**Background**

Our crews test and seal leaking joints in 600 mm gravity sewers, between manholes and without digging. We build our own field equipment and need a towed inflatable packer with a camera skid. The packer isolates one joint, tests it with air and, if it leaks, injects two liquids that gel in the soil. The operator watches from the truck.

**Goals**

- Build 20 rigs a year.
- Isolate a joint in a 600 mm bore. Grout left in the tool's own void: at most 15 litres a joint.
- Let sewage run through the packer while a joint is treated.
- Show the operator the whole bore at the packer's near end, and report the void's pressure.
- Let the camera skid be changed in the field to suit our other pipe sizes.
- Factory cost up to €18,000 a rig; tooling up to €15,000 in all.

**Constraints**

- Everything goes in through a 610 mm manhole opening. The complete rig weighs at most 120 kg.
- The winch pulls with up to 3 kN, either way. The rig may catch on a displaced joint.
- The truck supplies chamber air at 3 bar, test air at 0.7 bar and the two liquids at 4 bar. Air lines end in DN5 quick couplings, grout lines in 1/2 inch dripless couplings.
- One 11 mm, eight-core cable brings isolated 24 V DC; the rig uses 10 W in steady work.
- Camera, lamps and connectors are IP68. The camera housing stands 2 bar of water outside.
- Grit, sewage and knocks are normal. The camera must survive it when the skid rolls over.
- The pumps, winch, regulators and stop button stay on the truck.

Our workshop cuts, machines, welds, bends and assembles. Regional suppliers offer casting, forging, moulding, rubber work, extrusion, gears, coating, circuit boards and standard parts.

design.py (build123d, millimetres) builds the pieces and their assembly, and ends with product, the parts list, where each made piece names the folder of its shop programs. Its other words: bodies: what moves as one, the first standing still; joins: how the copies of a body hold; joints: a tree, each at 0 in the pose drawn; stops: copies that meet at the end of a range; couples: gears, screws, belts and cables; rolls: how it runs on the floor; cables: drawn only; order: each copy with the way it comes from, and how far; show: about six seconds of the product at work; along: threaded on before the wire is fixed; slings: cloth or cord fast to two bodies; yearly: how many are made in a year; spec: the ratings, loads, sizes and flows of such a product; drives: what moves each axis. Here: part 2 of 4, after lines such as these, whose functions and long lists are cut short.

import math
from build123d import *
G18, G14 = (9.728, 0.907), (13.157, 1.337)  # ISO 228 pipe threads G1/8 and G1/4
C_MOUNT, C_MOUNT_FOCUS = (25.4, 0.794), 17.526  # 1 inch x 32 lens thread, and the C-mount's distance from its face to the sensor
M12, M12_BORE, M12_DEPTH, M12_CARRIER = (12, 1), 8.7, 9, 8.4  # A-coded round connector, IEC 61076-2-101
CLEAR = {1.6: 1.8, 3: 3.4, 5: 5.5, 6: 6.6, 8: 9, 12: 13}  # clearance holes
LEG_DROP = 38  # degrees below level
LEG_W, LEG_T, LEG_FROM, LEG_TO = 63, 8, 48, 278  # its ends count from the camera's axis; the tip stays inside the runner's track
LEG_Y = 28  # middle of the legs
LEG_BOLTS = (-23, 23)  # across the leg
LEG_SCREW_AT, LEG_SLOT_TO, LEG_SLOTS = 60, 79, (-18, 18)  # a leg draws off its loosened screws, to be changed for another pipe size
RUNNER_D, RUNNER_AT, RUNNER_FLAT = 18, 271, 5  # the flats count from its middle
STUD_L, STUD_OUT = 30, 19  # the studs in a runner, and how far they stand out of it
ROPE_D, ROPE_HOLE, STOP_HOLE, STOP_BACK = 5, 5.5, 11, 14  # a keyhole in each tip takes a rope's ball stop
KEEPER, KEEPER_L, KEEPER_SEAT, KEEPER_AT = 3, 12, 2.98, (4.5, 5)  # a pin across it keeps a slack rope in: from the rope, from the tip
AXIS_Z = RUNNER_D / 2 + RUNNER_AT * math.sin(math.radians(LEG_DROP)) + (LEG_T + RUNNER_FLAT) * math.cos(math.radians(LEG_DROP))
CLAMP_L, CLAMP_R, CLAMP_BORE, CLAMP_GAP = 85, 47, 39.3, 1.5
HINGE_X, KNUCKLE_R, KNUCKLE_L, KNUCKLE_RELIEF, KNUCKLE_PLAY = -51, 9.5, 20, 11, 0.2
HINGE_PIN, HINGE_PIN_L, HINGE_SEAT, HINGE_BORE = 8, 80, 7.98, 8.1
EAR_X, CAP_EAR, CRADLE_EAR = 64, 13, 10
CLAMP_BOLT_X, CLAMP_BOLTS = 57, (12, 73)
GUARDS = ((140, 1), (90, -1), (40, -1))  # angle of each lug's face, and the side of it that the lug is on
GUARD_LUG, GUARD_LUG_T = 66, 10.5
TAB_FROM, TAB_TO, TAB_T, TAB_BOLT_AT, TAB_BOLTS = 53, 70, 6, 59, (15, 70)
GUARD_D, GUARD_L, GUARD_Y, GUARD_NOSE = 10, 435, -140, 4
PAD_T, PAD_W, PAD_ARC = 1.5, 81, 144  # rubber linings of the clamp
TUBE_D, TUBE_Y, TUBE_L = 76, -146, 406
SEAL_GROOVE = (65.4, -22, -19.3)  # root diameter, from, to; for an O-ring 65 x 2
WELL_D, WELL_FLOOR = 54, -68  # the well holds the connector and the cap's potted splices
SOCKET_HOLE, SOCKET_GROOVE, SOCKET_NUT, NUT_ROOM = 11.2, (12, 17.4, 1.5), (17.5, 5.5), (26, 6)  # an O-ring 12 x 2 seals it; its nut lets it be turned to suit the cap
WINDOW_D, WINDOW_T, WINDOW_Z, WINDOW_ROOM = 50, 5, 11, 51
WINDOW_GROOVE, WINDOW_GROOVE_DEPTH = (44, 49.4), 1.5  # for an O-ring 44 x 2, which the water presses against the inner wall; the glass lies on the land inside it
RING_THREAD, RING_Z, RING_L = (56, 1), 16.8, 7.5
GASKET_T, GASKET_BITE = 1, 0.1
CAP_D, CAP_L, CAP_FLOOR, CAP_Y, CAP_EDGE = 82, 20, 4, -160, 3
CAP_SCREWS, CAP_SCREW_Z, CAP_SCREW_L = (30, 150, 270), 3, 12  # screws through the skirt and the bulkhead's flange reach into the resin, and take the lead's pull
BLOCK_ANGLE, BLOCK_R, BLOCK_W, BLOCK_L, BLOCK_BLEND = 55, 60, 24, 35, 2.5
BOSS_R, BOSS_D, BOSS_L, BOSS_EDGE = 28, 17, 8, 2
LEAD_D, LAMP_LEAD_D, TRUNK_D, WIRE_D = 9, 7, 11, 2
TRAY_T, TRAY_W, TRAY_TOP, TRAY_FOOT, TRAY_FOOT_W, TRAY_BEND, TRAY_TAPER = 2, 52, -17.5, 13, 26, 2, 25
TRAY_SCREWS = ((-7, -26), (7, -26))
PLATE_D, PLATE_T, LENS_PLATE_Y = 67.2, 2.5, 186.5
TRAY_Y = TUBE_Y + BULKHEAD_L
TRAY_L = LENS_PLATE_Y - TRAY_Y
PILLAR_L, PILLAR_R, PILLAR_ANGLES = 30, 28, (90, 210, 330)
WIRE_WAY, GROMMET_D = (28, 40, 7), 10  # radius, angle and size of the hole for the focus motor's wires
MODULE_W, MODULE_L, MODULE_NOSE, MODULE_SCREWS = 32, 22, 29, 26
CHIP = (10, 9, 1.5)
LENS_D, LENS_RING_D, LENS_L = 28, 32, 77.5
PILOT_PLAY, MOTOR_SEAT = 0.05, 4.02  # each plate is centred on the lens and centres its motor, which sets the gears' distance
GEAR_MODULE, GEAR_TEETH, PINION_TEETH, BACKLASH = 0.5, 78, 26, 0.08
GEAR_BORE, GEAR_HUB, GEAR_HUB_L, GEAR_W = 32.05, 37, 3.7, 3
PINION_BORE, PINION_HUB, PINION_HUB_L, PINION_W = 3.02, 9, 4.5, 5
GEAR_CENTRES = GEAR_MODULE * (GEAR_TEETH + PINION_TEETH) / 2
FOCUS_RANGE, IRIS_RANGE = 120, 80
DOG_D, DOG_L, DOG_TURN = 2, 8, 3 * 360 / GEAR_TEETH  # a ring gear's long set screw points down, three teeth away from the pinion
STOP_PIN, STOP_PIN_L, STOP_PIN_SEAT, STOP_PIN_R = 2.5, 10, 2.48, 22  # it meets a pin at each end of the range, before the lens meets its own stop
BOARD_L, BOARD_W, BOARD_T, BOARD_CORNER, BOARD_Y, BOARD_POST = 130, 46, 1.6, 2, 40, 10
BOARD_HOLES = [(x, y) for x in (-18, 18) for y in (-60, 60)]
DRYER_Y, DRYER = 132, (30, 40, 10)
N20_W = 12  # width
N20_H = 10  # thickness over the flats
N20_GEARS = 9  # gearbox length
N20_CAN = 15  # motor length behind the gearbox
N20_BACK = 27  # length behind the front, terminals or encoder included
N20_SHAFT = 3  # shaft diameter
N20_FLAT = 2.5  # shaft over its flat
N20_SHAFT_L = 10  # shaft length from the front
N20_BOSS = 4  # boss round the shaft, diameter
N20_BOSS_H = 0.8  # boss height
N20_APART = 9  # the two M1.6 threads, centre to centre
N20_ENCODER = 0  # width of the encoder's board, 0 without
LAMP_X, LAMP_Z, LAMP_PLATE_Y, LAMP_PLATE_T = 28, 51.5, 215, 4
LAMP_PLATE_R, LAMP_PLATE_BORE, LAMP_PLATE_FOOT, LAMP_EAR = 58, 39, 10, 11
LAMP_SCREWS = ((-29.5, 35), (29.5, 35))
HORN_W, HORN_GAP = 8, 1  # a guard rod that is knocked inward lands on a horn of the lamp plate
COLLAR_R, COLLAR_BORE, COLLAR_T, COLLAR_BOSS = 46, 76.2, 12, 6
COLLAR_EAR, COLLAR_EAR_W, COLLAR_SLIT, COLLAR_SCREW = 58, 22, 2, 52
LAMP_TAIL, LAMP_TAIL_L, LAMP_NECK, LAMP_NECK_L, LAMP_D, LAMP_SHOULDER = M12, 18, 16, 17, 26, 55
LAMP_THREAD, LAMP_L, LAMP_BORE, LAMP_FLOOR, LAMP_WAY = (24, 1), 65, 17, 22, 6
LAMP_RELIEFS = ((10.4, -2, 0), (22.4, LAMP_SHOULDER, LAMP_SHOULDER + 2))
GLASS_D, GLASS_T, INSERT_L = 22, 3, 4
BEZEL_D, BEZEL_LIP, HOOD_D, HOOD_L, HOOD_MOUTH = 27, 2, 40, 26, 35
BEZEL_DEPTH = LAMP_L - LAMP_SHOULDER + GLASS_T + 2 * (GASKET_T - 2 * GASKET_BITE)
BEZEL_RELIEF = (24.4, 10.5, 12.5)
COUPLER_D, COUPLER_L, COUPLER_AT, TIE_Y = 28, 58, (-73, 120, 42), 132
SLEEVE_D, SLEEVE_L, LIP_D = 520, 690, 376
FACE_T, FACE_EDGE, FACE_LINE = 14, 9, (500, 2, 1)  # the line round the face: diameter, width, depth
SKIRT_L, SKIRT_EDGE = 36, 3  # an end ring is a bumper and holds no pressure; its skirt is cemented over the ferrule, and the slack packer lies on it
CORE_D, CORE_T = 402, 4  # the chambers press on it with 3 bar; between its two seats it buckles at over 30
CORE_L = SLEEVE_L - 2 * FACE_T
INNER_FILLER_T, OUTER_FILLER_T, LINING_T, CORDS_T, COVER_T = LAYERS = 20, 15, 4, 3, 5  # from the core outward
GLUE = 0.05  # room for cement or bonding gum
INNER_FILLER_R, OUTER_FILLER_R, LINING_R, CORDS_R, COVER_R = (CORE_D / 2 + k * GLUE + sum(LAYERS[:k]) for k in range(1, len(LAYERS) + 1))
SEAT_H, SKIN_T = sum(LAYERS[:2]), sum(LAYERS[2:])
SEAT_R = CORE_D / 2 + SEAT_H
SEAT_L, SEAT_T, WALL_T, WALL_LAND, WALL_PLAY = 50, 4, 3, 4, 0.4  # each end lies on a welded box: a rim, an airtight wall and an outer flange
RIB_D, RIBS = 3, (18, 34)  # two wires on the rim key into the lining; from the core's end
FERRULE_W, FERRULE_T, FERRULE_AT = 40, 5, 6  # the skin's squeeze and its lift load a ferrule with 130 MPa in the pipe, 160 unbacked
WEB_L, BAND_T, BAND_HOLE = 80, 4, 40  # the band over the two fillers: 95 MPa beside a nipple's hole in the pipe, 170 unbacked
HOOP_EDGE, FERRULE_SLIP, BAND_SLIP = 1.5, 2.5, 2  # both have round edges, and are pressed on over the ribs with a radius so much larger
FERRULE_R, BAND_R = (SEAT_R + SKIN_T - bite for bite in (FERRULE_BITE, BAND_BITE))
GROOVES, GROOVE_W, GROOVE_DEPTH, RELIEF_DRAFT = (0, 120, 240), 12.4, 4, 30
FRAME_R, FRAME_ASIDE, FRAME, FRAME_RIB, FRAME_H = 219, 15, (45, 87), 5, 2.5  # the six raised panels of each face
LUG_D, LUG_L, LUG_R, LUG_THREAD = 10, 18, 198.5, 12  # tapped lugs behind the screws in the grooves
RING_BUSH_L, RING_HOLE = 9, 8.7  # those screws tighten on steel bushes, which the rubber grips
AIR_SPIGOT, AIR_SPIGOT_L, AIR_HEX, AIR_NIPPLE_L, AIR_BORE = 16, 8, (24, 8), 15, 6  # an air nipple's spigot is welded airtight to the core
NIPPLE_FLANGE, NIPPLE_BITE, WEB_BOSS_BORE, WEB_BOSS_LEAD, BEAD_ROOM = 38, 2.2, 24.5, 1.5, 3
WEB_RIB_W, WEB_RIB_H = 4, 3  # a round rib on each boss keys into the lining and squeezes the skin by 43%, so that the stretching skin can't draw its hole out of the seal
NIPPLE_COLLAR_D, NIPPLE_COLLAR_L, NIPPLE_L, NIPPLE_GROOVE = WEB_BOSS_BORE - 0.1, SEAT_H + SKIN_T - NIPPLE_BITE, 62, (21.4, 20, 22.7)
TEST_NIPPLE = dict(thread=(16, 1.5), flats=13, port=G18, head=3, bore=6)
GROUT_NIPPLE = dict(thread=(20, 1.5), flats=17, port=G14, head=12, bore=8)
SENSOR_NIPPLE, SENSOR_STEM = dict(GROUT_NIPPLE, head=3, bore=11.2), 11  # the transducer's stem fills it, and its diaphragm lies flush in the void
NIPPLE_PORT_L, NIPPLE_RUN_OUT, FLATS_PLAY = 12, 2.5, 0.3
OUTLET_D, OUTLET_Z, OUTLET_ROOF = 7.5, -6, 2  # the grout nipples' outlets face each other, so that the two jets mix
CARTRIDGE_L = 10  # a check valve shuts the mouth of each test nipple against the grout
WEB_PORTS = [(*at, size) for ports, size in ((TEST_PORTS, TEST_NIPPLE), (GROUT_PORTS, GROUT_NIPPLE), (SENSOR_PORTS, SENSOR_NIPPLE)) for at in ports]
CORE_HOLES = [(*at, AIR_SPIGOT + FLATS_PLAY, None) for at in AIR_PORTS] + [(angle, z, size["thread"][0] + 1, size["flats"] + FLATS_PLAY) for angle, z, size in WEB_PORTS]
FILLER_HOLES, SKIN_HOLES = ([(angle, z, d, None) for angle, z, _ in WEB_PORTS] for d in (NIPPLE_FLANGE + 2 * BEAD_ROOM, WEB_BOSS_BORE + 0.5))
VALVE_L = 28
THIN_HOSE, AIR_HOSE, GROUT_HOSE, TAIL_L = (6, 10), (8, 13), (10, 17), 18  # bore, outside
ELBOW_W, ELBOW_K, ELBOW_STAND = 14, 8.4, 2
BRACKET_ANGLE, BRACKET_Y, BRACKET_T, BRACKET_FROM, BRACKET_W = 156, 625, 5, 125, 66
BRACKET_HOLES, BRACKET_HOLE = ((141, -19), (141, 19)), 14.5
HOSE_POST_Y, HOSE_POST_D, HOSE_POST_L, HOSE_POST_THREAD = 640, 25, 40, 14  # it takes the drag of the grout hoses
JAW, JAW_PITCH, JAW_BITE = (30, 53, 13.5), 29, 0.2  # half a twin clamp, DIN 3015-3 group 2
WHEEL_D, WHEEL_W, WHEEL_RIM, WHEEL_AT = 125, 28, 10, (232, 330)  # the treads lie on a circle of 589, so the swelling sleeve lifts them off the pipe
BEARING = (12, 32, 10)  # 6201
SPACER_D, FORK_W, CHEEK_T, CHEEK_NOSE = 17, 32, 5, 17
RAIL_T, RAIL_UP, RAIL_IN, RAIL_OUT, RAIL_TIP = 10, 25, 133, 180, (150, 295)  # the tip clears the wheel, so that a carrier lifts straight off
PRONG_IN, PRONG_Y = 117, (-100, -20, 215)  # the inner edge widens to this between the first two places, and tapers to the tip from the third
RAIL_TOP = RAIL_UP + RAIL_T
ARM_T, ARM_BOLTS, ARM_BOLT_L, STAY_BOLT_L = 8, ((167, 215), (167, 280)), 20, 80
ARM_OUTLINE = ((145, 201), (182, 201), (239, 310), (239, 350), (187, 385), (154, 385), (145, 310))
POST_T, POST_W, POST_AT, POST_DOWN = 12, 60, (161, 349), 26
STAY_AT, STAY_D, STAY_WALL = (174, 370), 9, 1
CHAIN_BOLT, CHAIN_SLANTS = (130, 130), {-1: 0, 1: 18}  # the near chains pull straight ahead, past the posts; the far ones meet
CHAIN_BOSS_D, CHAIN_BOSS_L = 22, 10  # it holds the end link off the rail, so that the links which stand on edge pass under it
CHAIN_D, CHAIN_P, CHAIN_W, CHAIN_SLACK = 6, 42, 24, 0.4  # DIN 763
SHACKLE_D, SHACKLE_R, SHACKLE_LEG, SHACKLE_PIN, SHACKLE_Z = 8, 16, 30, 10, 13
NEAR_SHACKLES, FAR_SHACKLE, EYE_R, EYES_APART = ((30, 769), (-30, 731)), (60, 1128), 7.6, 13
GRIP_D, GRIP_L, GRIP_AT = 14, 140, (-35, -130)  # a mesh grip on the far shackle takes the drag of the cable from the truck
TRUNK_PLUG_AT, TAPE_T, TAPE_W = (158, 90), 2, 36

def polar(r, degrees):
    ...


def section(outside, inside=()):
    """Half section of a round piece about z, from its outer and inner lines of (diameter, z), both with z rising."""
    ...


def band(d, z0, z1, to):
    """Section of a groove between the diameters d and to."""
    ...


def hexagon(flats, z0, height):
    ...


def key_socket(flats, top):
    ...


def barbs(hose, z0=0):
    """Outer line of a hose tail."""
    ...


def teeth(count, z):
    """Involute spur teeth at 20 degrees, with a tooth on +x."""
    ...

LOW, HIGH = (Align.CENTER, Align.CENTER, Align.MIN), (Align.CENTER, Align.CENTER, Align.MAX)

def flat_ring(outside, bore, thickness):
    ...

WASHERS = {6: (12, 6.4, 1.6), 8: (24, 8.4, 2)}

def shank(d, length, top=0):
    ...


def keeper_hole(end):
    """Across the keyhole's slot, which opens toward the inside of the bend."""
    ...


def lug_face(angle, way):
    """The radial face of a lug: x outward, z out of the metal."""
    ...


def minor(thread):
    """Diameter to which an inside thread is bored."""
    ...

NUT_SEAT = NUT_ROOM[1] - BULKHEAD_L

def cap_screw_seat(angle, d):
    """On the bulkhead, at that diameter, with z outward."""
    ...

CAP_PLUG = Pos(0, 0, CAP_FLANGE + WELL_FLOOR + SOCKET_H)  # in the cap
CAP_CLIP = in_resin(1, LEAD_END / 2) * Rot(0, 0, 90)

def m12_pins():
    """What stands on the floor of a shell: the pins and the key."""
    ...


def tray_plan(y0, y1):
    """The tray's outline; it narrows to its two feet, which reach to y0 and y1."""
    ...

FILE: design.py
def make_tray():
    """Along y, its top on z = 0."""
    with BuildPart() as tray:
        with BuildSketch(Plane.YZ):
            with Locations((TRAY_L / 2, -TRAY_FOOT)):
                RectangleRounded(TRAY_L, 2 * TRAY_FOOT, TRAY_BEND + TRAY_T)
                RectangleRounded(TRAY_L - 2 * TRAY_T, 2 * (TRAY_FOOT - TRAY_T), TRAY_BEND, mode=Mode.SUBTRACT)
        extrude(amount=TRAY_W / 2, both=True)
        extrude(tray_plan(0, TRAY_L), amount=TRAY_FOOT, dir=(0, 0, -1), mode=Mode.INTERSECT)
        with Locations([Location((x, TRAY_L / 2, z - TRAY_TOP), (90, 0, 0)) for x, z in TRAY_SCREWS]):
            Cylinder(CLEAR[3] / 2, TRAY_L, mode=Mode.SUBTRACT)
    return tray.part


PILLARS = [polar(PILLAR_R, a) for a in PILLAR_ANGLES]
MODULE_HOLES = [(x * MODULE_SCREWS / 2, y * MODULE_SCREWS / 2) for x in (-1, 1) for y in (-1, 1)]


STAGE_SIDES, STAGE_RANGES = (-1, 1), (IRIS_RANGE, FOCUS_RANGE)  # iris, focus: the side of the lens that the motor is on


def motor_holes(side):
    """Places and sizes of the holes for a gear motor on that side of the lens."""
    return [((side * GEAR_CENTRES, 0), MOTOR_SEAT)] + [((side * GEAR_CENTRES, y * N20_APART / 2), CLEAR[1.6]) for y in (-1, 1)]


def stop_pins(k):
    """Where the pins stand that end a ring's range, backward and forward."""
    beside = STAGE_RANGES[k] / 2 + math.degrees(math.asin((DOG_D + STOP_PIN) / 2 / STOP_PIN_R))
    return [polar(STOP_PIN_R, -90 - STAGE_SIDES[k] * DOG_TURN - way * beside) for way in (-1, 1)]


def stage_plate(k, pilot, holes=()):
    with BuildPart() as plate:
        with BuildSketch():
            Circle(PLATE_D / 2)
            Circle((pilot + PILOT_PLAY) / 2, mode=Mode.SUBTRACT)
            for at, d in [*holes, *motor_holes(STAGE_SIDES[k]), *[(at, CLEAR[3]) for at in PILLARS], *[(at, STOP_PIN_SEAT) for at in stop_pins(k)]]:
                with Locations(at):
                    Circle(d / 2, mode=Mode.SUBTRACT)
        extrude(amount=PLATE_T)
    return plate.part


def make_lens_plate():
    return stage_plate(0, MODULE_NOSE, [(polar(*WIRE_WAY[:2]), WIRE_WAY[2]), *[(at, CLEAR[3]) for at in (*MODULE_HOLES, *TRAY_SCREWS)]])


def make_focus_plate():
    return stage_plate(1, LENS_RING_D)


def make_grommet():
    with BuildPart() as grommet:
        revolve(section([(GROMMET_D, -1.5), (GROMMET_D, PLATE_T + 1.5)], [(4, -1.5), (4, PLATE_T + 1.5)]))
        fillet(grommet.edges().filter_by(GeomType.CIRCLE), 0.7)
        revolve(band(WIRE_WAY[2], 0, PLATE_T, GROMMET_D + 1), mode=Mode.SUBTRACT)
    return grommet.part


def make_sensor_module():
    """Board camera in a metal holder with a C-mount; its seat on z = 0."""
    with BuildPart() as module:
        Box(MODULE_W, MODULE_W, MODULE_L - 6, align=HIGH)
        fillet(module.edges().filter_by(Axis.Z), 2)
        with Locations((0, 0, 6 - MODULE_L)):
            Box(MODULE_W, MODULE_W, 1.6, align=HIGH)
            Box(12, 6, 6, align=HIGH)  # its socket
        Cylinder(MODULE_NOSE / 2, PLATE_T + LENS_SEAT, align=LOW)
        with Locations((0, 0, PLATE_T + LENS_SEAT - C_MOUNT_FOCUS - CHIP[2])):
            Cylinder(C_MOUNT[0] / 2, MODULE_L, align=LOW, mode=Mode.SUBTRACT)
            Box(*CHIP, align=LOW)  # the sensor
        with Locations(MODULE_HOLES):
            Cylinder(1.5, 7, align=HIGH, mode=Mode.SUBTRACT)
    return module.part


LENS_SEAT = 3.5  # the C-mount's face, in front of the lens plate
LENS_RING_L = 6.3
LENS_RINGS = (0.5, PILLAR_L + PLATE_T + 0.5)  # iris and focus ring, from that face


def make_lens_barrel():
    end = LENS_L - LENS_SEAT
    with BuildPart() as barrel:
        revolve(section([(C_MOUNT[0], -3.8), (C_MOUNT[0], 0), (LENS_RING_D - 1, 0), (LENS_RING_D - 1, end)], [(14, -3.8), (14, 0), (22, 30), (26, end)]))
        revolve(band(LENS_D, PILLAR_L - LENS_SEAT - 4, PILLAR_L + PLATE_T - LENS_SEAT, LENS_RING_D))  # the land that centres the focus plate
        for z in LENS_RINGS:
            revolve(band(LENS_D, z - 0.05, z + LENS_RING_L + 0.05, LENS_RING_D), mode=Mode.SUBTRACT)
    return barrel.part


def make_lens_ring():
    return flat_ring(LENS_RING_D, LENS_D + 0.1, LENS_RING_L)


def make_lens_glass():
    with BuildPart() as glass:
        with BuildSketch(Plane.XZ):
            with BuildLine():
                Polyline((0, 2), (0, -3), (12.75, -3), (12.84, -1))
                TangentArc((0, 2), (12.84, -1), tangent=(1, 0))
            make_face()
        revolve()
    return glass.part


def spur_gear(count, bore, hub, hub_l, width):
    """A hub with an M2 set screw along +y, and the teeth behind it."""
    with BuildPart() as gear:
        Cylinder(hub / 2, hub_l, align=LOW)
        extrude(teeth(count, hub_l), amount=width, dir=(0, 0, 1))
        Cylinder(bore / 2, hub_l + width, align=LOW, mode=Mode.SUBTRACT)
        with Locations(Location((0, 0, hub_l / 2), (-90, 0, 0))):
            Cylinder(1, hub, align=LOW, mode=Mode.SUBTRACT)
    return gear.part


def make_ring_gear():
    return spur_gear(GEAR_TEETH, GEAR_BORE, GEAR_HUB, GEAR_HUB_L, GEAR_W)


def make_pinion():
    return spur_gear(PINION_TEETH, PINION_BORE, PINION_HUB, PINION_HUB_L, PINION_W)


def make_n20_motor():
    end = -N20_GEARS - N20_CAN
    top = Align.CENTER, Align.CENTER, Align.MAX
    with BuildPart() as motor:
        Box(N20_W, N20_H, 1.5, align=top)  # front plate
        with Locations((0, 0, -N20_GEARS + 1)):
            Box(N20_W, N20_H, 1, align=top)
        with Locations((N20_W / 2 - 1.1, 1.1 - N20_H / 2, -0.5), (1.1 - N20_W / 2, N20_H / 2 - 1.1, -0.5)):
            Cylinder(1, N20_GEARS - 1, align=top)  # posts between the plates
        with Locations((-1.8, -1.8, 0.8 - N20_GEARS)):
            Cylinder(2.9, 3.2, align=(Align.CENTER, Align.CENTER, Align.MIN))  # a middle gear
        Cylinder(N20_BOSS / 2, N20_BOSS_H, align=(Align.CENTER, Align.CENTER, Align.MIN))
        Cylinder(N20_SHAFT / 2 + 0.03, 4, mode=Mode.SUBTRACT)
        with Locations((-N20_APART / 2, 0, 0), (N20_APART / 2, 0, 0)):
            Cylinder(0.8, 4, mode=Mode.SUBTRACT)
        with BuildSketch(Plane.XY.offset(-N20_GEARS)):
            Circle(N20_W / 2)
            Rectangle(N20_W + 1, N20_H, mode=Mode.INTERSECT)
        extrude(amount=-N20_CAN)
        with Locations((0, 0, end)):
            Cylinder(2.5, 1, align=top)  # rear bearing
        with Locations((-4, 0, end), (4, 0, end)):
            Box(0.4, 1.8, 3, align=top)  # terminals
        if N20_ENCODER:
            with Locations((0, 0, end - 2)):
                Box(N20_ENCODER, N20_H, 1, align=top)
                Cylinder(0.5, 4, align=top)
            with Locations((0, 0, -N20_BACK)):
                Cylinder(3.8, 3, align=(Align.CENTER, Align.CENTER, Align.MIN))  # magnet on the motor's rear shaft
    return motor.part


def make_n20_shaft():
    with BuildPart() as shaft:
        with Locations((0, 0, -4.5)):
            Cylinder(N20_SHAFT / 2, N20_SHAFT_L + 4.5, align=(Align.CENTER, Align.CENTER, Align.MIN))
        with Locations((0, N20_FLAT - N20_SHAFT / 2, N20_BOSS_H + 0.2)):
            Box(N20_SHAFT, N20_SHAFT, N20_SHAFT_L, align=(Align.CENTER, Align.MIN, Align.MIN), mode=Mode.SUBTRACT)
        with BuildSketch(Plane.XY.offset(-4.5)):
            Circle(3.3)
            with PolarLocations(3.5, 22):
                Rectangle(0.9, 0.5)  # teeth of the last gear
        extrude(amount=2.8)
    return shaft.part


def make_board():
    with BuildPart() as board:
        with BuildSketch():
            RectangleRounded(BOARD_W, BOARD_L, BOARD_CORNER)
            with Locations(BOARD_HOLES):
                Circle(1.6, mode=Mode.SUBTRACT)
        extrude(amount=BOARD_T)
    return board.part


def make_dryer():
    with BuildPart() as dryer:
        Box(*DRYER, align=LOW)
        fillet(dryer.edges().group_by(Axis.Z)[-1] + dryer.edges().filter_by(Axis.Z), 3)
    return dryer.part


# ================================================================ lamps
LAMPS = ((-LAMP_X, LAMP_Z), (LAMP_X, LAMP_Z))


def make_lamp_plate():
    with BuildPart() as plate:
        with BuildSketch():
            Circle(LAMP_PLATE_R)
            with Locations(LAMPS):
                Circle(LAMP_EAR)
            for rod in [guard_axis(*guard) for guard in GUARDS]:
                Rectangle(rod.length - GUARD_D / 2 - HORN_GAP, HORN_W, math.degrees(math.atan2(rod.Y, rod.X)), (Align.MIN, Align.CENTER))
            with Locations((0, LAMP_PLATE_FOOT)):
                Rectangle(3 * LAMP_PLATE_R, 2 * LAMP_PLATE_R, align=(Align.CENTER, Align.MAX), mode=Mode.SUBTRACT)
            Circle(LAMP_PLATE_BORE, mode=Mode.SUBTRACT)
            fillet(vertices(), 1.5)
            with Locations(LAMPS):
                Circle(LAMP_TAIL[0] / 2 + 0.2, mode=Mode.SUBTRACT)
            with Locations(LAMP_SCREWS):
                Circle(CLEAR[5] / 2, mode=Mode.SUBTRACT)
        extrude(amount=LAMP_PLATE_T)
    return plate.part


def collar_outline():
    with BuildSketch() as outline:
        Circle(COLLAR_R)
        with Locations(LAMP_SCREWS):
            Circle(COLLAR_BOSS)
        Rectangle(COLLAR_EAR_W, COLLAR_EAR, align=(Align.CENTER, Align.MAX))
        fillet(outline.vertices().filter_by(lambda v: v.Y < -1 or v.Y > 1), 2)
        Circle(COLLAR_BORE / 2, mode=Mode.SUBTRACT)
        Rectangle(COLLAR_SLIT, 2 * COLLAR_EAR, align=(Align.CENTER, Align.MAX), mode=Mode.SUBTRACT)
    return outline.sketch


def make_lamp_collar():
    """Slit below; a screw across the slit draws it onto the tube."""
    with BuildPart() as collar:
        extrude(collar_outline(), amount=COLLAR_T)
        with Locations(LAMP_SCREWS):
            Cylinder(2.5, COLLAR_T, align=LOW, mode=Mode.SUBTRACT)
        with Locations(Location((0, -COLLAR_SCREW, COLLAR_T / 2), (0, 90, 0))):
            Cylinder(CLEAR[5] / 2, COLLAR_EAR_W, align=LOW, mode=Mode.SUBTRACT)
            Cylinder(2.5, COLLAR_EAR_W, align=HIGH, mode=Mode.SUBTRACT)
    return collar.part


LAMP_OUTSIDE = [(LAMP_TAIL[0] - 1.4, -LAMP_TAIL_L), (LAMP_TAIL[0], 0.7 - LAMP_TAIL_L), (LAMP_TAIL[0], 0), (LAMP_NECK, 0), (LAMP_NECK, LAMP_NECK_L), (LAMP_D - 4, LAMP_NECK_L),
                (LAMP_D, LAMP_NECK_L + 2), (LAMP_D, LAMP_SHOULDER), (LAMP_THREAD[0], LAMP_SHOULDER), (LAMP_THREAD[0], LAMP_L - 0.7), (LAMP_THREAD[0] - 1.4, LAMP_L)]


INSERT_SEAT = M12_DEPTH + INSERT_L - LAMP_TAIL_L  # the tail is the shell of an M12 connector


def make_lamp_body():
    with BuildPart() as body:
        revolve(section(LAMP_OUTSIDE, [(M12_BORE, -LAMP_TAIL_L), (M12_BORE, INSERT_SEAT), (LAMP_WAY, INSERT_SEAT), (LAMP_WAY, LAMP_FLOOR), (LAMP_BORE, LAMP_FLOOR), (LAMP_BORE, LAMP_L)]))
        for groove in LAMP_RELIEFS:
            revolve(band(*groove, LAMP_D), mode=Mode.SUBTRACT)
    return body.part


def bezel_inside(thread_d):
    """Inner line of bezel and hood as far as the lip."""
    mouth = LAMP_THREAD[0] + 0.6
    return [(mouth, 0), (thread_d, (mouth - thread_d) / 2), (thread_d, BEZEL_RELIEF[2]), (minor(LAMP_THREAD), BEZEL_RELIEF[2]), (minor(LAMP_THREAD), BEZEL_DEPTH), (LAMP_BORE, BEZEL_DEPTH)]


BEZEL_L = BEZEL_DEPTH + BEZEL_LIP
BEZEL_OUTSIDE = [(BEZEL_D - 0.6, 0), (BEZEL_D, 0.3), (BEZEL_D, BEZEL_L - 1), (BEZEL_D - 2, BEZEL_L)]
HOOD_OUTSIDE = [(HOOD_D - 8, 0), (HOOD_D, 4), (HOOD_D, HOOD_L - 1), (HOOD_D - 2, HOOD_L)]
HOOD_FLARE = [(LAMP_BORE, BEZEL_L), (HOOD_MOUTH, HOOD_L)]


def lamp_front(outside, mouth):
    with BuildPart() as front:
        revolve(section(outside, bezel_inside(LAMP_THREAD[0]) + mouth))
        revolve(band(*BEZEL_RELIEF, GLASS_D), mode=Mode.SUBTRACT)
    return front.part


def make_lamp_bezel():
    return lamp_front(BEZEL_OUTSIDE, HOOD_FLARE[:1])


def make_lamp_hood():
    return lamp_front(HOOD_OUTSIDE, HOOD_FLARE)


def make_lamp_gasket():
    return flat_ring(GLASS_D + 0.4, LAMP_BORE, GASKET_T)


def make_lamp_holder():
    with BuildPart() as holder:
        Cylinder(LAMP_BORE / 2 - 0.1, 9, align=LOW)
        chamfer(holder.edges().filter_by(GeomType.CIRCLE), 0.5)
        with Locations((-2, 0, 9), (2, 0, 9)):  # G4
            Cylinder(0.35, 7, align=HIGH, mode=Mode.SUBTRACT)
    return holder.part


def make_bulb():
    """A spot whose aluminium sleeve gives its heat to the lamp's bore; it is drawn out by its lens."""
    with BuildPart() as bulb:
        revolve(section([(LAMP_BORE - 1, 0), (LAMP_BORE - 0.1, 0.5), (LAMP_BORE - 0.1, 26), (12, 26), (13, 33)]))
        with Locations((-2, 0), (2, 0)):
            Cylinder(0.35, 6, align=HIGH)
    return bulb.part


def make_lamp_insert():
    return m12_pins()


# ================================================================ cable fittings
def make_cable_plug():
    """Half of an in-line connector, with its rubber boot; the cable leaves along +z."""
    with BuildPart() as plug:
        revolve(section([(COUPLER_D - 2, 18), (COUPLER_D, 19), (COUPLER_D, 40), (COUPLER_D - 8, 50), (TRUNK_D + 2, COUPLER_L)]))
        for z in (24, 29, 34):
            revolve(band(COUPLER_D - 1.2, z, z + 1, COUPLER_D + 1), mode=Mode.SUBTRACT)
    return plug.part


def make_coupling_ring():
    """The metal shell and screwed ring between the two boots."""
    with BuildPart() as ring:
        revolve(section([(COUPLER_D - 3, -18), (COUPLER_D - 3, -6), (COUPLER_D, -5), (COUPLER_D, 16), (COUPLER_D - 3, 18)]))
    return ring.part


def wrap(circles, thickness):
    """A band drawn tight round circles of (x, y, r)."""
    with BuildSketch() as strap:
        for more, mode in ((thickness, Mode.ADD), (0, Mode.SUBTRACT)):
            with BuildLine():
                for before, (x, y, r), after in zip(circles[-1:] + circles, circles, circles[1:] + circles):
                    leaves = lambda a, b: math.degrees(math.atan2(b[1] - a[1], b[0] - a[0]) - math.acos((a[2] - b[2]) / math.dist(a[:2], b[:2])))
                    start, end = leaves(before, (x, y, r)), leaves((x, y, r), after)
                    arc = CenterArc((x, y), r + more, start, (end - start) % 360)
                    Line(arc @ 1, Vector(*after[:2]) + Vector(*polar(after[2] + more, end)))
            make_face(mode=mode)
    return strap.sketch


def guard_axis(angle, way):
    return (lug_face(angle, way) * Pos(TAB_TO + GUARD_D / 2, 0, TAB_T / 2)).position


def make_cable_tie():
    """Round the connector, at the origin, and the left guard rod; its tail is left on."""
    rod = guard_axis(*GUARDS[0]) - Vector(COUPLER_AT[0], COUPLER_AT[2])
    top = COUPLER_D / 2 + 1
    with BuildPart() as tie:
        extrude(wrap([(0, 0, COUPLER_D / 2), (rod.X, rod.Y, GUARD_D / 2)], 1.3), amount=2.4, both=True)
        with Locations((3, top + 1.5)):
            Box(8, 5, 7.9)
        with Locations(Location((0, top + 1.5), (0, 0, -4))):
            Box(66, 1.3, 4.8, align=(Align.MAX, Align.CENTER, Align.CENTER))
    return tie.part


def tape(circles):
    with BuildPart() as turns:
        extrude(wrap(circles, TAPE_T), amount=TAPE_W / 2, both=True)
    return turns.part


TAPED_CABLE = (RUNNER_D + TRUNK_D) / 2 + 0.2


def make_runner_tape():
    return tape([(0, 0, RUNNER_D / 2), (TAPED_CABLE, 0, TRUNK_D / 2 + 0.2)])


def make_rail_tape():
    """Round a rail, whose top is y = 0, and the connector that lies on it."""
    corners = [(PRONG_IN, 0), (PRONG_IN, -RAIL_T), (RAIL_OUT, -RAIL_T), (RAIL_OUT, 0)]
    return tape([(x - TRUNK_PLUG_AT[0], y, 0.05) for x, y in corners] + [(0, COUPLER_D / 2, COUPLER_D / 2)])


# ================================================================ packer: core and sleeve, about z from the near face
def radial(angle, z, r):
    """On the packer's wall: z points to the axis, x along it."""
    return Location(Plane((*polar(r, -angle), z), x_dir=(0, 0, 1), z_dir=(*polar(-1, -angle), 0)))


LUG_SEATS = [(angle, z) for angle in GROOVES for z in (FACE_T, SLEEVE_L - FACE_T)]
LUG_PLAY = 0.2


def port_hole(d, flats):
    """A round hole, or one with two flats across x."""
    with BuildSketch() as hole:
        Circle(d / 2)
        if flats:
            Rectangle(flats, d + 1, mode=Mode.INTERSECT)
    return hole.sketch


def layer(r, thickness, length, holes):
    """A rolled sheet in the middle of the packer, with the nipples' holes."""
    with BuildPart() as roll:
        revolve(band(2 * r, (SLEEVE_L - length) / 2, (SLEEVE_L + length) / 2, 2 * (r - thickness)))
        for angle, z, *size in holes:
            with BuildSketch(Plane(radial(angle, z, r))):
                add(port_hole(*size))
            extrude(amount=thickness + 3, both=True, mode=Mode.SUBTRACT)
    return roll.part


def make_core():
    with BuildPart() as core:
        add(layer(CORE_D / 2, CORE_T, CORE_L, CORE_HOLES))
        with Locations([radial(angle, z, CORE_D / 2) for angle, z in LUG_SEATS]):
            Box(2 * LUG_L, LUG_D + LUG_PLAY, 4 * CORE_T, mode=Mode.SUBTRACT)
    return core.part


LUG_OUTSIDE = [(LUG_D - 1, 0), (LUG_D, 0.5), (LUG_D, LUG_L - 0.5), (LUG_D - 1, LUG_L)]


def make_core_lug():
    with BuildPart() as lug:
        revolve(section(LUG_OUTSIDE, [(6, 0), (6, LUG_THREAD), (5, LUG_THREAD), (5, LUG_L)]))
    return lug.part


def make_seat_rim():
    return flat_ring(2 * SEAT_R, 2 * (SEAT_R - SEAT_T), SEAT_L)


def make_seat_wall():
    return flat_ring(2 * (SEAT_R - SEAT_T) - WALL_PLAY, CORE_D + WALL_PLAY, WALL_T)


def make_seat_flange():
    """Its notches clear the lugs and vent the box."""
    with BuildPart() as flange:
        add(make_seat_wall())
        with PolarLocations(LUG_R, len(GROOVES)):
            Cylinder(LUG_D / 2 + BEAD_ROOM, WALL_T, align=LOW, mode=Mode.SUBTRACT)
    return flange.part


def make_seat_rib():
    with BuildPart() as rib:
        Torus(SEAT_R + RIB_D / 2, RIB_D / 2)
    return rib.part


WEB_BOSS_INSIDE = [(WEB_BOSS_BORE, 0), (WEB_BOSS_BORE, SEAT_H - WEB_BOSS_LEAD), (WEB_BOSS_BORE + 1, SEAT_H)]
WEB_BOSS_OUTSIDE = [(NIPPLE_FLANGE, 0), (NIPPLE_FLANGE, SEAT_H)]
WEB_RIB_CREST = NIPPLE_FLANGE - WEB_RIB_W


def make_web_boss():
    """It stands on the core at z = 0."""
    with BuildPart() as boss:
        revolve(section(WEB_BOSS_OUTSIDE, WEB_BOSS_INSIDE))
        with BuildSketch(Plane.XZ):
            with Locations((WEB_RIB_CREST / 2, SEAT_H)):
                SlotOverall(2 * WEB_RIB_H, WEB_RIB_W, rotation=90)
        revolve()
    return boss.part


def make_inner_filler():
    return layer(INNER_FILLER_R, INNER_FILLER_T, WEB_L, FILLER_HOLES)


def make_outer_filler():
    return layer(OUTER_FILLER_R, OUTER_FILLER_T, WEB_L, FILLER_HOLES)


def make_lining():
    return layer(LINING_R, LINING_T, CORE_L, SKIN_HOLES)


def make_cords():
    return layer(CORDS_R, CORDS_T, CORE_L, SKIN_HOLES)


def make_cover():
    return layer(COVER_R, COVER_T, CORE_L, SKIN_HOLES)


def hoop(r, width, thickness, z, ports=()):
    """An endless ring of round-edged flat bar, of that inner radius and with its middle at z."""
    with BuildPart() as ring:
        with BuildSketch(Plane.XZ):
            with Locations((r + thickness / 2, z)):
                RectangleRounded(thickness, width, HOOP_EDGE)
        revolve()
        for angle, *_ in ports:
            with Locations(radial(angle, z, r)):
                Cylinder(BAND_HOLE / 2, 4 * thickness, mode=Mode.SUBTRACT)
    return ring.part

def make_ferrule(r=FERRULE_R):
    return hoop(r, FERRULE_W, FERRULE_T, FERRULE_W / 2)


def make_web_band(r=BAND_R):
    return hoop(r, WEB_L, BAND_T, SLEEVE_L / 2, WEB_PORTS)


FRAMES = [Rot(0, 0, a + side * FRAME_ASIDE) * Pos(FRAME_R, 0) for a in GROOVES for side in (-1, 1)]


def make_end_ring():
    """Its face on z = 0."""
    d, width, depth = FACE_LINE
    with BuildPart() as ring:
        revolve(band(SLEEVE_D, -FACE_T, 0, LIP_D))
        edges = ring.edges().filter_by(GeomType.CIRCLE).group_by(Axis.Z)[-1].sort_by(SortBy.RADIUS)
        fillet(edges[-1], FACE_EDGE)
        fillet(edges[0], 2)
        revolve(band(d, -depth, 0, d - 2 * width), mode=Mode.SUBTRACT)
        revolve(band(2 * (FERRULE_R + FERRULE_T + GLUE), -FACE_T - SKIRT_L, -FACE_T, SLEEVE_D))
        fillet(ring.edges().group_by(Axis.Z)[0], SKIRT_EDGE)
        with BuildSketch():
            with Locations(FRAMES):
                RectangleRounded(*FRAME, 3)
        extrude(amount=FRAME_H, taper=RELIEF_DRAFT)
        with BuildSketch():
            with Locations(FRAMES):
                RectangleRounded(FRAME[0] - 2 * FRAME_RIB, FRAME[1] - 2 * FRAME_RIB, 1)
        extrude(amount=FRAME_H, taper=-RELIEF_DRAFT, mode=Mode.SUBTRACT)
        with BuildSketch(Plane.XY.offset(-GROOVE_DEPTH)):
            with PolarLocations(SLEEVE_D / 2, len(GROOVES)):
                SlotCenterToCenter(2 * (SLEEVE_D / 2 - LUG_R), GROOVE_W)
        extrude(amount=GROOVE_DEPTH, taper=-RELIEF_DRAFT, mode=Mode.SUBTRACT)
        with PolarLocations(LUG_R, len(GROOVES)):
            Cylinder(RING_HOLE / 2, FACE_T, align=HIGH, mode=Mode.SUBTRACT)
    return ring.part


def make_ring_bush():
    return flat_ring(STAY_D, STAY_D - 2 * STAY_WALL, RING_BUSH_L)


def nipple_outside(size):
    d, head = size["thread"][0], size["head"]
    return [(NIPPLE_FLANGE - head, -head), (NIPPLE_FLANGE, -1.5), (NIPPLE_FLANGE, 0), (NIPPLE_COLLAR_D, 0), (NIPPLE_COLLAR_D, NIPPLE_COLLAR_L - 0.3), (NIPPLE_COLLAR_D - 0.6, NIPPLE_COLLAR_L),
            (d, NIPPLE_COLLAR_L), (d, NIPPLE_L - 1), (d - 2, NIPPLE_L)]


def tapped_port(thread, mouth, way):
    """Line of (diameter, z) of a pipe thread and the hole under it, from its mouth inward."""
    core, tapped, drilled = round(minor(thread), 1), mouth + way * NIPPLE_PORT_L, mouth + way * (NIPPLE_PORT_L + 3)
    return [(thread[0], mouth), (thread[0], tapped), (core, tapped), (core, drilled)]


def nipple(size, mouth):
    """Its flange lies on the skin at z = 0; the shank passes through the core and takes a nut and a fitting. mouth is the inner line in its head."""
    port = tapped_port(size["port"], NIPPLE_L, -1)[::-1]
    with BuildPart() as body:
        revolve(section(nipple_outside(size), [*mouth, (size["bore"], port[0][1]), *port]))
        revolve(band(*NIPPLE_GROOVE, NIPPLE_FLANGE), mode=Mode.SUBTRACT)
        with Locations([(side * (size["flats"] + NIPPLE_FLANGE) / 2, 0, NIPPLE_COLLAR_L) for side in (-1, 1)]):
            Box(NIPPLE_FLANGE, NIPPLE_FLANGE, NIPPLE_L, align=LOW, mode=Mode.SUBTRACT)
    return body.part


AIR_OUTSIDE = [(AIR_SPIGOT - 1, -AIR_SPIGOT_L), (AIR_SPIGOT, 0.5 - AIR_SPIGOT_L), (AIR_SPIGOT, AIR_NIPPLE_L - 1), (AIR_SPIGOT - 2, AIR_NIPPLE_L)]


def make_air_nipple():
    """Its hexagon lies against the inside of the core at z = 0."""
    port = tapped_port(G18, AIR_NIPPLE_L, -1)[::-1]
    with BuildPart() as body:
        revolve(section(AIR_OUTSIDE))
        add(hexagon(AIR_HEX[0], 0, AIR_HEX[1]))
        revolve(section([(AIR_BORE, -AIR_SPIGOT_L), (AIR_BORE, port[0][1]), *port]), mode=Mode.SUBTRACT)
    return body.part


def make_sensor_nipple():
    return nipple(SENSOR_NIPPLE, [(SENSOR_NIPPLE["bore"], -SENSOR_NIPPLE["head"])])


def make_test_nipple():
    mouth = tapped_port(G14, -TEST_NIPPLE["head"], 1)
    return nipple(TEST_NIPPLE, [*mouth, (TEST_NIPPLE["bore"], mouth[-1][1])])


def make_grout_nipple():
    """Its outlet points along +y."""
    top = -GROUT_NIPPLE["head"]
    with BuildPart() as body:
        add(nipple(GROUT_NIPPLE, [(0, top), (0, top + OUTLET_ROOF), (GROUT_NIPPLE["bore"], top + OUTLET_ROOF)]))
        with Locations(Location((0, 0, OUTLET_Z), (-90, 0, 0))):
            Cylinder(OUTLET_D / 2, NIPPLE_FLANGE, align=LOW, mode=Mode.SUBTRACT)
    return body.part


def make_coupling_bracket():
    with BuildPart() as bracket:
        with BuildSketch():
            with Locations((BRACKET_FROM, 0)):
                RectangleRounded(CORE_D / 2, BRACKET_W, 12, align=(Align.MIN, Align.CENTER))
            Circle(CORE_D / 2 - CORE_T, mode=Mode.INTERSECT)
            with Locations(BRACKET_HOLES):
                Circle(BRACKET_HOLE / 2, mode=Mode.SUBTRACT)
        extrude(amount=BRACKET_T)
    return bracket.part


def make_hose_post():
    """Welded into the core by its foot, z = 0."""
    with BuildPart() as post:
        Cylinder(HOSE_POST_D / 2, HOSE_POST_L, align=LOW)
        with Locations((0, 0, HOSE_POST_L)):
            Cylinder(4, HOSE_POST_THREAD, align=HIGH, mode=Mode.SUBTRACT)
            Cylinder(3.4, HOSE_POST_THREAD + 3, align=HIGH, mode=Mode.SUBTRACT)
    return post.part


# ================================================================ plumbing
PORT_IN = 7  # how far a fitting is screwed in


def barbed_fitting(thread, hoses):
    """Elbow, or tee with a second tail along -x; the thread points to -z."""
    way = min(thread[0] - 4, max(hoses) - 2)
    with BuildPart() as fitting:
        Box(ELBOW_W, ELBOW_W, 1.1 * ELBOW_W, align=LOW)
        chamfer(fitting.edges().filter_by(Axis.Z) + fitting.edges().group_by(Axis.Z)[-1], 1)
        revolve(section(shank(thread[0], PORT_IN + ELBOW_STAND)))
        for hose, side in zip(hoses, (1, -1)):
            with Locations(Location((0, 0, ELBOW_K), (0, 90 * side, 0))):
                add(Solid.revolve(section(barbs(hose, ELBOW_W / 2)).face(), 360, Axis.Z))
                Cylinder(min(hose - 2, way - 0.2) / 2, ELBOW_W + TAIL_L, align=LOW, mode=Mode.SUBTRACT)
        with Locations((0, 0, ELBOW_K + way / 2)):
            Cylinder(way / 2, 2 * ELBOW_W, align=HIGH, mode=Mode.SUBTRACT)
    return fitting.part


def make_check_valve():
    with BuildPart() as valve:
        revolve(section([*shank(G14[0], PORT_IN + ELBOW_STAND), (18, 0), (18, VALVE_L)]))
        add(hexagon(19, VALVE_L - 12, 12))
        revolve(section([(8, -VALVE_L), (8, VALVE_L - 10), (G14[0], VALVE_L - 10), (G14[0], VALVE_L)]), mode=Mode.SUBTRACT)
    return valve.part


def make_mouth_valve():
    """Screw-in check valve, flush with z = 0."""
    with BuildPart() as valve:
        revolve(section(shank(G14[0], CARTRIDGE_L), [(5, -CARTRIDGE_L), (5, 0)]))
        extrude(key_socket(6, 0), amount=-3, mode=Mode.SUBTRACT)
    return valve.part


TRANSDUCER_L, TRANSDUCER_TIP = 58, -ELBOW_STAND - NIPPLE_L - SENSOR_NIPPLE["head"]


def make_transducer():
    """Its cell is sealed behind the diaphragm at the stem's tip, so nothing is filled or bled."""
    with BuildPart() as sensor:
        revolve(section([(SENSOR_STEM - 0.6, TRANSDUCER_TIP), (SENSOR_STEM, TRANSDUCER_TIP + 0.3), (SENSOR_STEM, -PORT_IN - ELBOW_STAND), *shank(G14[0], PORT_IN + ELBOW_STAND),
                         (20, 0), (20, 45), (18, 47), (M12[0], 47), (M12[0], TRANSDUCER_L)]))
        add(hexagon(22, 0, 9))
        with Locations((0, 0, TRANSDUCER_TIP)):
            Cylinder(SENSOR_STEM / 2 - 0.8, 0.2, align=LOW, mode=Mode.SUBTRACT)
        with Locations((0, 0, TRANSDUCER_L)):
            Cylinder(M12_BORE / 2, M12_DEPTH, align=HIGH, mode=Mode.SUBTRACT)
            add(m12_pins())
    return sensor.part


def make_port_plug():
    with BuildPart() as plug:
        revolve(section(shank(G18[0], PORT_IN + ELBOW_STAND)))
        add(hexagon(11, 0, 6))
    return plug.part


AIR_COUPLING_HEAD, AIR_COUPLING_L = 12, 36


def make_air_coupling():
    """Bulkhead half of a quick coupling: M14 x 1 through the bracket, G1/8 in its head."""
    with BuildPart() as coupling:
        revolve(section([(8, -AIR_COUPLING_L), (10, 2 - AIR_COUPLING_L), (10, -29), (8, -28), (8, -25), (12, -23), (12, -15), (14, -14), (14, 0)]))
        add(hexagon(19, 0, AIR_COUPLING_HEAD))
        revolve(section([(5, -AIR_COUPLING_L), (5, 2), (G18[0], 2), (G18[0], AIR_COUPLING_HEAD)]), mode=Mode.SUBTRACT)
    return coupling.part


GROUT_COUPLING_D, GROUT_COUPLING_L = 28, 62


def make_grout_coupling():
    """Dripless half coupling, 1/2 inch body; its tail points to +z."""
    d, end = GROUT_COUPLING_D, -GROUT_COUPLING_L
    with BuildPart() as coupling:
        revolve(section([(d - 2, end), (d, end + 1), (d, end + 28), (d - 5, end + 30), (d - 5, -12), (18, -12), (18, 0), *barbs(GROUT_HOSE[0])],
                        [(20, end), (20, end + 20), (8, end + 24), (8, TAIL_L)]))
        add(hexagon(24, -14, 12))
        Cylinder(4, 2 * GROUT_COUPLING_L, mode=Mode.SUBTRACT)
    return coupling.part


def make_hose_clip(hose):
    """One-ear clip, pinched shut."""
    with BuildPart() as clip:
        Cylinder(hose[1] / 2 + 0.5, 7)
        with Locations((hose[1] / 2 + 1, 0)):
            Box(3, 5, 7)
        Cylinder(hose[1] / 2 - 0.2, 7, mode=Mode.SUBTRACT)
    return clip.part


def make_jaw():
    """Half a twin clamp; its split is z = 0, and the hoses run along x."""
    with BuildPart() as jaw:
        Box(*JAW, align=LOW)
        chamfer(jaw.edges().filter_by(Axis.Z), 1.5)
        with Locations([Location((0, side * JAW_PITCH / 2, 0), (0, 90, 0)) for side in (-1, 1)]):
            Cylinder(GROUT_HOSE[1] / 2 - JAW_BITE, JAW[0], mode=Mode.SUBTRACT)
        Cylinder(CLEAR[8] / 2, JAW[2], align=LOW, mode=Mode.SUBTRACT)
    return jaw.part


def along(place, axis=(0, 0, 1)):
    """Where an axis of that place points."""
    return (place * Pos(*axis)).position - place.position


def rounded(*points):
    """A line by way of corners, each rounded as far as its neighbours allow."""
    with BuildLine() as line:
        at = points[0]
        for a, b, c in zip(points, points[1:], points[2:]):
            reach = 0.48 * min((a - b).length, (c - b).length)
            straight = Line(at, b + (a - b).normalized() * reach)
            at = TangentArc(straight @ 1, b + (c - b).normalized() * reach, tangent=b - a) @ 1
        Line(at, points[-1])
    return line.wire()


def hose(size, start, through, end):
    """A hose between two tails, each given by its root with z along it."""
    a, b = ((tail * Pos(0, 0, 2 * TAIL_L + 2)).position for tail in (start, end))
    path = rounded(start.position, a, *through, b, end.position)
    with BuildPart() as line:
        with BuildSketch(Plane(start)):
            Circle(size[1] / 2)
            Circle(size[0] / 2, mode=Mode.SUBTRACT)
        sweep(path=path)
    return line.part


# ================================================================ rails and wheel carriers
RAIL_EDGE = math.sqrt((CORE_D / 2 - CORE_T) ** 2 - RAIL_TOP ** 2)  # where it meets the core


def on_rail(holes):
    """Those places at both ends of a rail, whose middle is y = 0."""
    return [(r, end * (SLEEVE_L / 2 + y)) for r, y in holes for end in (-1, 1)]


def rail_outline():
    half = [(r, SLEEVE_L / 2 + y) for r, y in [*zip((RAIL_IN, PRONG_IN, PRONG_IN), PRONG_Y), RAIL_TIP, (RAIL_OUT, RAIL_TIP[1])]] + [(RAIL_OUT, CORE_L / 2 - 4), (RAIL_EDGE, CORE_L / 2 - 4)]
    with BuildSketch() as outline:
        with BuildLine():
            Polyline([(r, -y) for r, y in half] + half[::-1], close=True)
        make_face()
        fillet(outline.vertices(), 4)
    return outline.sketch


def make_rail():
    with BuildPart() as rail:
        extrude(rail_outline(), amount=RAIL_T, dir=(0, 0, 1))
        with Locations([(r, y, RAIL_T) for r, y in on_rail(ARM_BOLTS)]):
            Hole(4)
        with Locations([(r, y, RAIL_T) for r, y in on_rail([CHAIN_BOLT])]):
            CounterSinkHole(CLEAR[8] / 2, 1.12 * 8, counter_sink_angle=90)
    return rail.part


def make_chain_boss():
    return flat_ring(CHAIN_BOSS_D, CLEAR[8], CHAIN_BOSS_L)


def make_carrier_arm():
    with BuildPart() as arm:
        with BuildSketch():
            Polygon(*ARM_OUTLINE, align=None)
            fillet(vertices(), 8)
            with Locations(ARM_BOLTS):
                Circle(CLEAR[8] / 2, mode=Mode.SUBTRACT)
            with Locations(STAY_AT):
                Circle(CLEAR[6] / 2, mode=Mode.SUBTRACT)
        extrude(amount=ARM_T)
    return arm.part


POST_L = POST_DOWN + RAIL_TOP


def make_carrier_post():
    with BuildPart() as post:
        Box(POST_T, POST_W, POST_L, align=LOW)
    return post.part


def make_carrier_cheek():
    root = POST_AT[0] + POST_T / 2
    front, back = POST_AT[1] + POST_W / 2, WHEEL_AT[1] - CHEEK_NOSE
    with BuildPart() as cheek:
        with BuildSketch():
            with BuildLine():
                nose = CenterArc(WHEEL_AT, CHEEK_NOSE, -90, 150)
                Polyline(nose @ 1, (STAY_AT[0] + 12, front), (root, front), (root, back), nose @ 0)
            make_face()
            with Locations(WHEEL_AT):
                Circle(CLEAR[12] / 2, mode=Mode.SUBTRACT)
            with Locations(STAY_AT):
                Circle(CLEAR[6] / 2, mode=Mode.SUBTRACT)
        extrude(amount=CHEEK_T)
    return cheek.part


FORK_OUT = FORK_W / 2 + CHEEK_T
SHORT_STAY_L = RAIL_TOP - FORK_OUT
AXLE_SPACER_L, BEARING_SPACER_L, SPACER_BORE = (FORK_W - WHEEL_W) / 2, WHEEL_W - 2 * BEARING[2], 12.2


def make_long_stay():
    return flat_ring(STAY_D, STAY_D - 2 * STAY_WALL, FORK_W)


def make_short_stay():
    return flat_ring(STAY_D, STAY_D - 2 * STAY_WALL, SHORT_STAY_L)


def make_axle_spacer():
    return flat_ring(SPACER_D, SPACER_BORE, AXLE_SPACER_L)


def make_bearing_spacer():
    return flat_ring(SPACER_D, SPACER_BORE, BEARING_SPACER_L)


def make_wheel():
    """In one piece, since a caught wheel takes the winch's full pull."""
    w, land, bore, dish = WHEEL_W / 2, BEARING_SPACER_L / 2, BEARING[1] - 0.016, WHEEL_D - 2 * WHEEL_RIM
    with BuildPart() as wheel:
        Cylinder(WHEEL_D / 2, WHEEL_W)
        fillet(wheel.edges().filter_by(GeomType.CIRCLE), 4)
        revolve(section([(bore, -w), (bore, -land), (28, -land), (28, land), (bore, land), (bore, w)]), mode=Mode.SUBTRACT)
        for side in (-1, 1):  # dished to a web
            revolve(section([(dish - 4, side * 3), (dish, side * w)], [(46, side * 3), (42, side * w)]), mode=Mode.SUBTRACT)
    return wheel.part


def make_inner_ring():
    return flat_ring(18.4, BEARING[0], BEARING[2])


def make_outer_ring():
    return flat_ring(BEARING[1], 18.8, BEARING[2])


# ================================================================ tow gear
def make_link():
    """Along z, flat in the xz plane, with the inside of one end at the origin."""
    r = (CHAIN_W - CHAIN_D) / 2
    a, b = r - CHAIN_D / 2, CHAIN_P + CHAIN_D / 2 - r
    with BuildPart() as link:
        with BuildLine(Plane.XZ):
            Line((-r, a), (-r, b))
            ThreePointArc((-r, b), (0, b + r), (r, b))
            Line((r, b), (r, a))
            ThreePointArc((r, a), (0, a - r), (-r, a))
        with BuildSketch(Plane.XY.offset(a)):
            with Locations((-r, 0)):
                Circle(CHAIN_D / 2)
        sweep()
    return link.part


def sagging(a, b, links):
    """The joints of a chain that hangs in an arc from a to b."""
    pitch, span = CHAIN_P - CHAIN_SLACK, (b - a).length
    low, high = 1e-4, 0.3
    for _ in range(40):  # half the angle between two links
        half = (low + high) / 2
        low, high = (half, high) if pitch * math.sin(links * half) / math.sin(half) > span else (low, half)
    ahead = (b - a) / span
    aside = (ahead * ahead.Z - Vector(0, 0, 1)).normalized()
    points = [a]
    for k in range(links):
        turn = (links - 1 - 2 * k) * half
        points.append(points[-1] + (ahead * math.cos(turn) + aside * math.sin(turn)) * pitch)
    return points


def seat(ring, way):
    """The side of a ring's bend on which a link bears that leaves it that way; the bend lies toward the ring's y, in its xy plane."""
    square = way.dot(along(ring))
    return (way - along(ring) * square + along(ring, (0, 1, 0)) * 2 * square ** 2).normalized()


def chain(anchor, bow, links):
    """Links from the bolted end link to a shackle; the origin is the anchor."""
    end = bow.position - anchor.position
    points = sagging(Vector(), end, links)
    for _ in range(4):  # the first and the last link reach round those wires
        first, last = (points[1] - points[0]).normalized(), (points[-2] - points[-1]).normalized()
        points = sagging(seat(anchor, first) * (CHAIN_W - CHAIN_D) / 2 - first * (CHAIN_D / 2 + 3 * CHAIN_SLACK),
                         end + seat(bow, last) * SHACKLE_R - last * (SHACKLE_D / 2 + CHAIN_SLACK), links)
    ways = [(q - p).normalized() for p, q in zip(points, points[1:])]
    flat_at = lambda ring, way: along(ring).cross(seat(ring, way)).cross(way).normalized()
    flats = [flat_at(anchor, first)]
    for way in ways[1:]:
        flats.append(way.cross(flats[-1]).normalized())
    twist = math.degrees(math.atan(flat_at(bow, last).dot(ways[-1].cross(flats[-1])) / flat_at(bow, last).dot(flats[-1])))
    link = make_link().solid()
    return Part([Location(Plane(p - way * CHAIN_SLACK / 2, x_dir=flat, z_dir=way)) * Rot(0, 0, twist * k / (links - 1)) * link for k, (p, way, flat) in enumerate(zip(points, ways, flats))])


def make_shackle():
    """Lying flat, its bow round the origin toward +y."""
    with BuildPart() as shackle:
        with BuildLine():
            Line((-SHACKLE_R, -SHACKLE_LEG), (-SHACKLE_R, 0))
            ThreePointArc((-SHACKLE_R, 0), (0, SHACKLE_R), (SHACKLE_R, 0))
            Line((SHACKLE_R, 0), (SHACKLE_R, -SHACKLE_LEG))
        with BuildSketch(Plane.XZ.offset(SHACKLE_LEG)):
            with Locations((-SHACKLE_R, 0)):
                Circle(SHACKLE_D / 2)
        sweep()
        with Locations([Location((side * SHACKLE_R, -SHACKLE_LEG, 0), (0, 90, 0)) for side in (-1, 1)]):
            Cylinder(SHACKLE_PIN, SHACKLE_D + 0.6)
        with Locations(Location((0, -SHACKLE_LEG, 0), (0, 90, 0))):  # the screw pin and its ear
            Cylinder(SHACKLE_PIN / 2, 2 * SHACKLE_R + SHACKLE_D + 3)
        with Locations((SHACKLE_R + SHACKLE_D + 2, -SHACKLE_LEG)):
            Cylinder(6, 4)
    return shackle.part


def make_cable_grip():
    """As the far shackle sees it: an eye round its pin, and a mesh sleeve that lies on the ground."""
    eye, mouth = Vector(-EYES_APART / 2, -SHACKLE_LEG, 0), Vector(*GRIP_AT, GRIP_D / 2 + 2 - SHACKLE_Z)
    start, end = eye - Vector(0, EYE_R, 0), mouth + Vector(GRIP_D / 2 + 0.5, -3, 0)
    with BuildPart() as grip:
        with Locations(Location(eye, (0, 90, 0))):
            Torus(EYE_R, ROPE_D / 2)
        with Locations(Location(Plane(start, z_dir=end - start))):
            Cylinder(1.5, (end - start).length, align=LOW)
        with Locations(Location(mouth, (90, 0, 0))):
            Cylinder(GRIP_D / 2, GRIP_L, align=LOW)
            Cylinder(GRIP_D / 2 + 2, 12, align=LOW)
            Cylinder(TRUNK_D / 2 + 0.1, GRIP_L, align=LOW, mode=Mode.SUBTRACT)
    return grip.part


# ================================================================ where everything stands
FLIP = Rot(180, 0, 0)
SKID = Pos(0, 0, AXIS_Z)


def forward(y, x=0, z=0):
    """On the skid, with z toward the packer."""
    return SKID * Pos(x, y, z) * Rot(-90, 0, 0)


def backward(y, x=0, z=0):
    """On the skid, with z away from the packer and y up."""
    return SKID * Pos(x, y, z) * Rot(90, 0, 0)


def shifted(places, z):
    return [place * Pos(0, 0, z) for place in places]


def placed(piece, places):
    return [place * piece for place in places]


# skid
WASHER_T = WASHERS[6][2]
LEGS = [SKID * Pos(0, LEG_Y, 0) * Rot(0, 0, turn) * Rot(0, LEG_DROP, 0) for turn in (0, 180)]  # right, left
RUNNERS = [leg * Pos(RUNNER_AT, 0, -LEG_T - RUNNER_FLAT) for leg in LEGS]
FOOT_STUDS = [runner * Pos(0, y, RUNNER_FLAT + STUD_OUT) for runner in RUNNERS for y in LEG_BOLTS]
KEEPERS = [runner * keeper_hole(end) * Pos(0, 0, -KEEPER_L / 2) for runner in RUNNERS for end in (-1, 1)]
FOOT_WASHERS = [leg * Pos(RUNNER_AT, y, 0) for leg in LEGS for y in LEG_BOLTS]
FOOT_NUTS = shifted(FOOT_WASHERS, WASHER_T)
LEG_WASHERS = [leg * Pos(LEG_SCREW_AT, y, -LEG_T) * FLIP for leg in LEGS for y in LEG_SLOTS]
LEG_SCREWS = shifted(LEG_WASHERS, WASHER_T)
CLAMP = backward(CLAMP_L)
PIN = CLAMP * Pos(HINGE_X, 0, (CLAMP_L - HINGE_PIN_L) / 2)
PADS = [backward(CLAMP_L / 2) * Rot(0, 0, middle - PAD_ARC / 2) for middle in (-90, 90)]
CLAMP_WASHERS = [place for y in CLAMP_BOLTS for place in (SKID * Pos(CLAMP_BOLT_X, y, CAP_EAR), SKID * Pos(CLAMP_BOLT_X, y, -CRADLE_EAR) * FLIP)]
CLAMP_SCREWS, CLAMP_NUTS = shifted(CLAMP_WASHERS[::2], WASHER_T), shifted(CLAMP_WASHERS[1::2], WASHER_T)
TABS = [backward(CLAMP_L / 2) * lug_face(*guard) for guard in GUARDS]
TAB_SCREWS = [tab * Pos(TAB_BOLT_AT, y - CLAMP_L / 2, TAB_T) for tab in TABS for y in TAB_BOLTS]
TAB_NUTS = [screw * Pos(0, 0, -TAB_T - GUARD_LUG_T) * FLIP for screw in TAB_SCREWS]
RODS = [forward(GUARD_Y, *tuple(guard_axis(*guard))[:2]) for guard in GUARDS]

# camera
TUBE, BULKHEAD, NOSE = forward(TUBE_Y), backward(TUBE_Y), forward(TUBE_Y + TUBE_L)
END_SEALS = shifted([BULKHEAD, NOSE], sum(SEAL_GROOVE[1:]) / 2)
WINDOW_SEAL, WINDOW = NOSE * Pos(0, 0, WINDOW_Z - WINDOW_GROOVE_DEPTH / 2), NOSE * Pos(0, 0, WINDOW_Z)
WINDOW_GASKET, WINDOW_RING = WINDOW * Pos(0, 0, WINDOW_T - GASKET_BITE), NOSE * Pos(0, 0, RING_Z)
SOCKET = BULKHEAD * Pos(0, 0, WELL_FLOOR) * Rot(0, 0, BLOCK_ANGLE)
SOCKET_SEAL, SOCKET_LOCK = SOCKET * Pos(0, 0, SOCKET_GROOVE[2] / 2), BULKHEAD * Pos(0, 0, NUT_SEAT) * FLIP
REAR_CAP = backward(CAP_Y) * Rot(0, 0, BLOCK_ANGLE)
REAR_PLUG, LEAD_CLIP, RELIEF = REAR_CAP * CAP_PLUG, REAR_CAP * CAP_CLIP, REAR_CAP * Pos(BOSS_R, 0, BOSS_L) * Rot(0, 0, -30)
CAP_BOLTS = [BULKHEAD * cap_screw_seat(angle, CAP_D) for angle in CAP_SCREWS]
TRAY = SKID * Pos(0, TRAY_Y, TRAY_TOP)
TRAY_BOLTS = [forward(TRAY_Y + TRAY_T, *at) for at in TRAY_SCREWS]
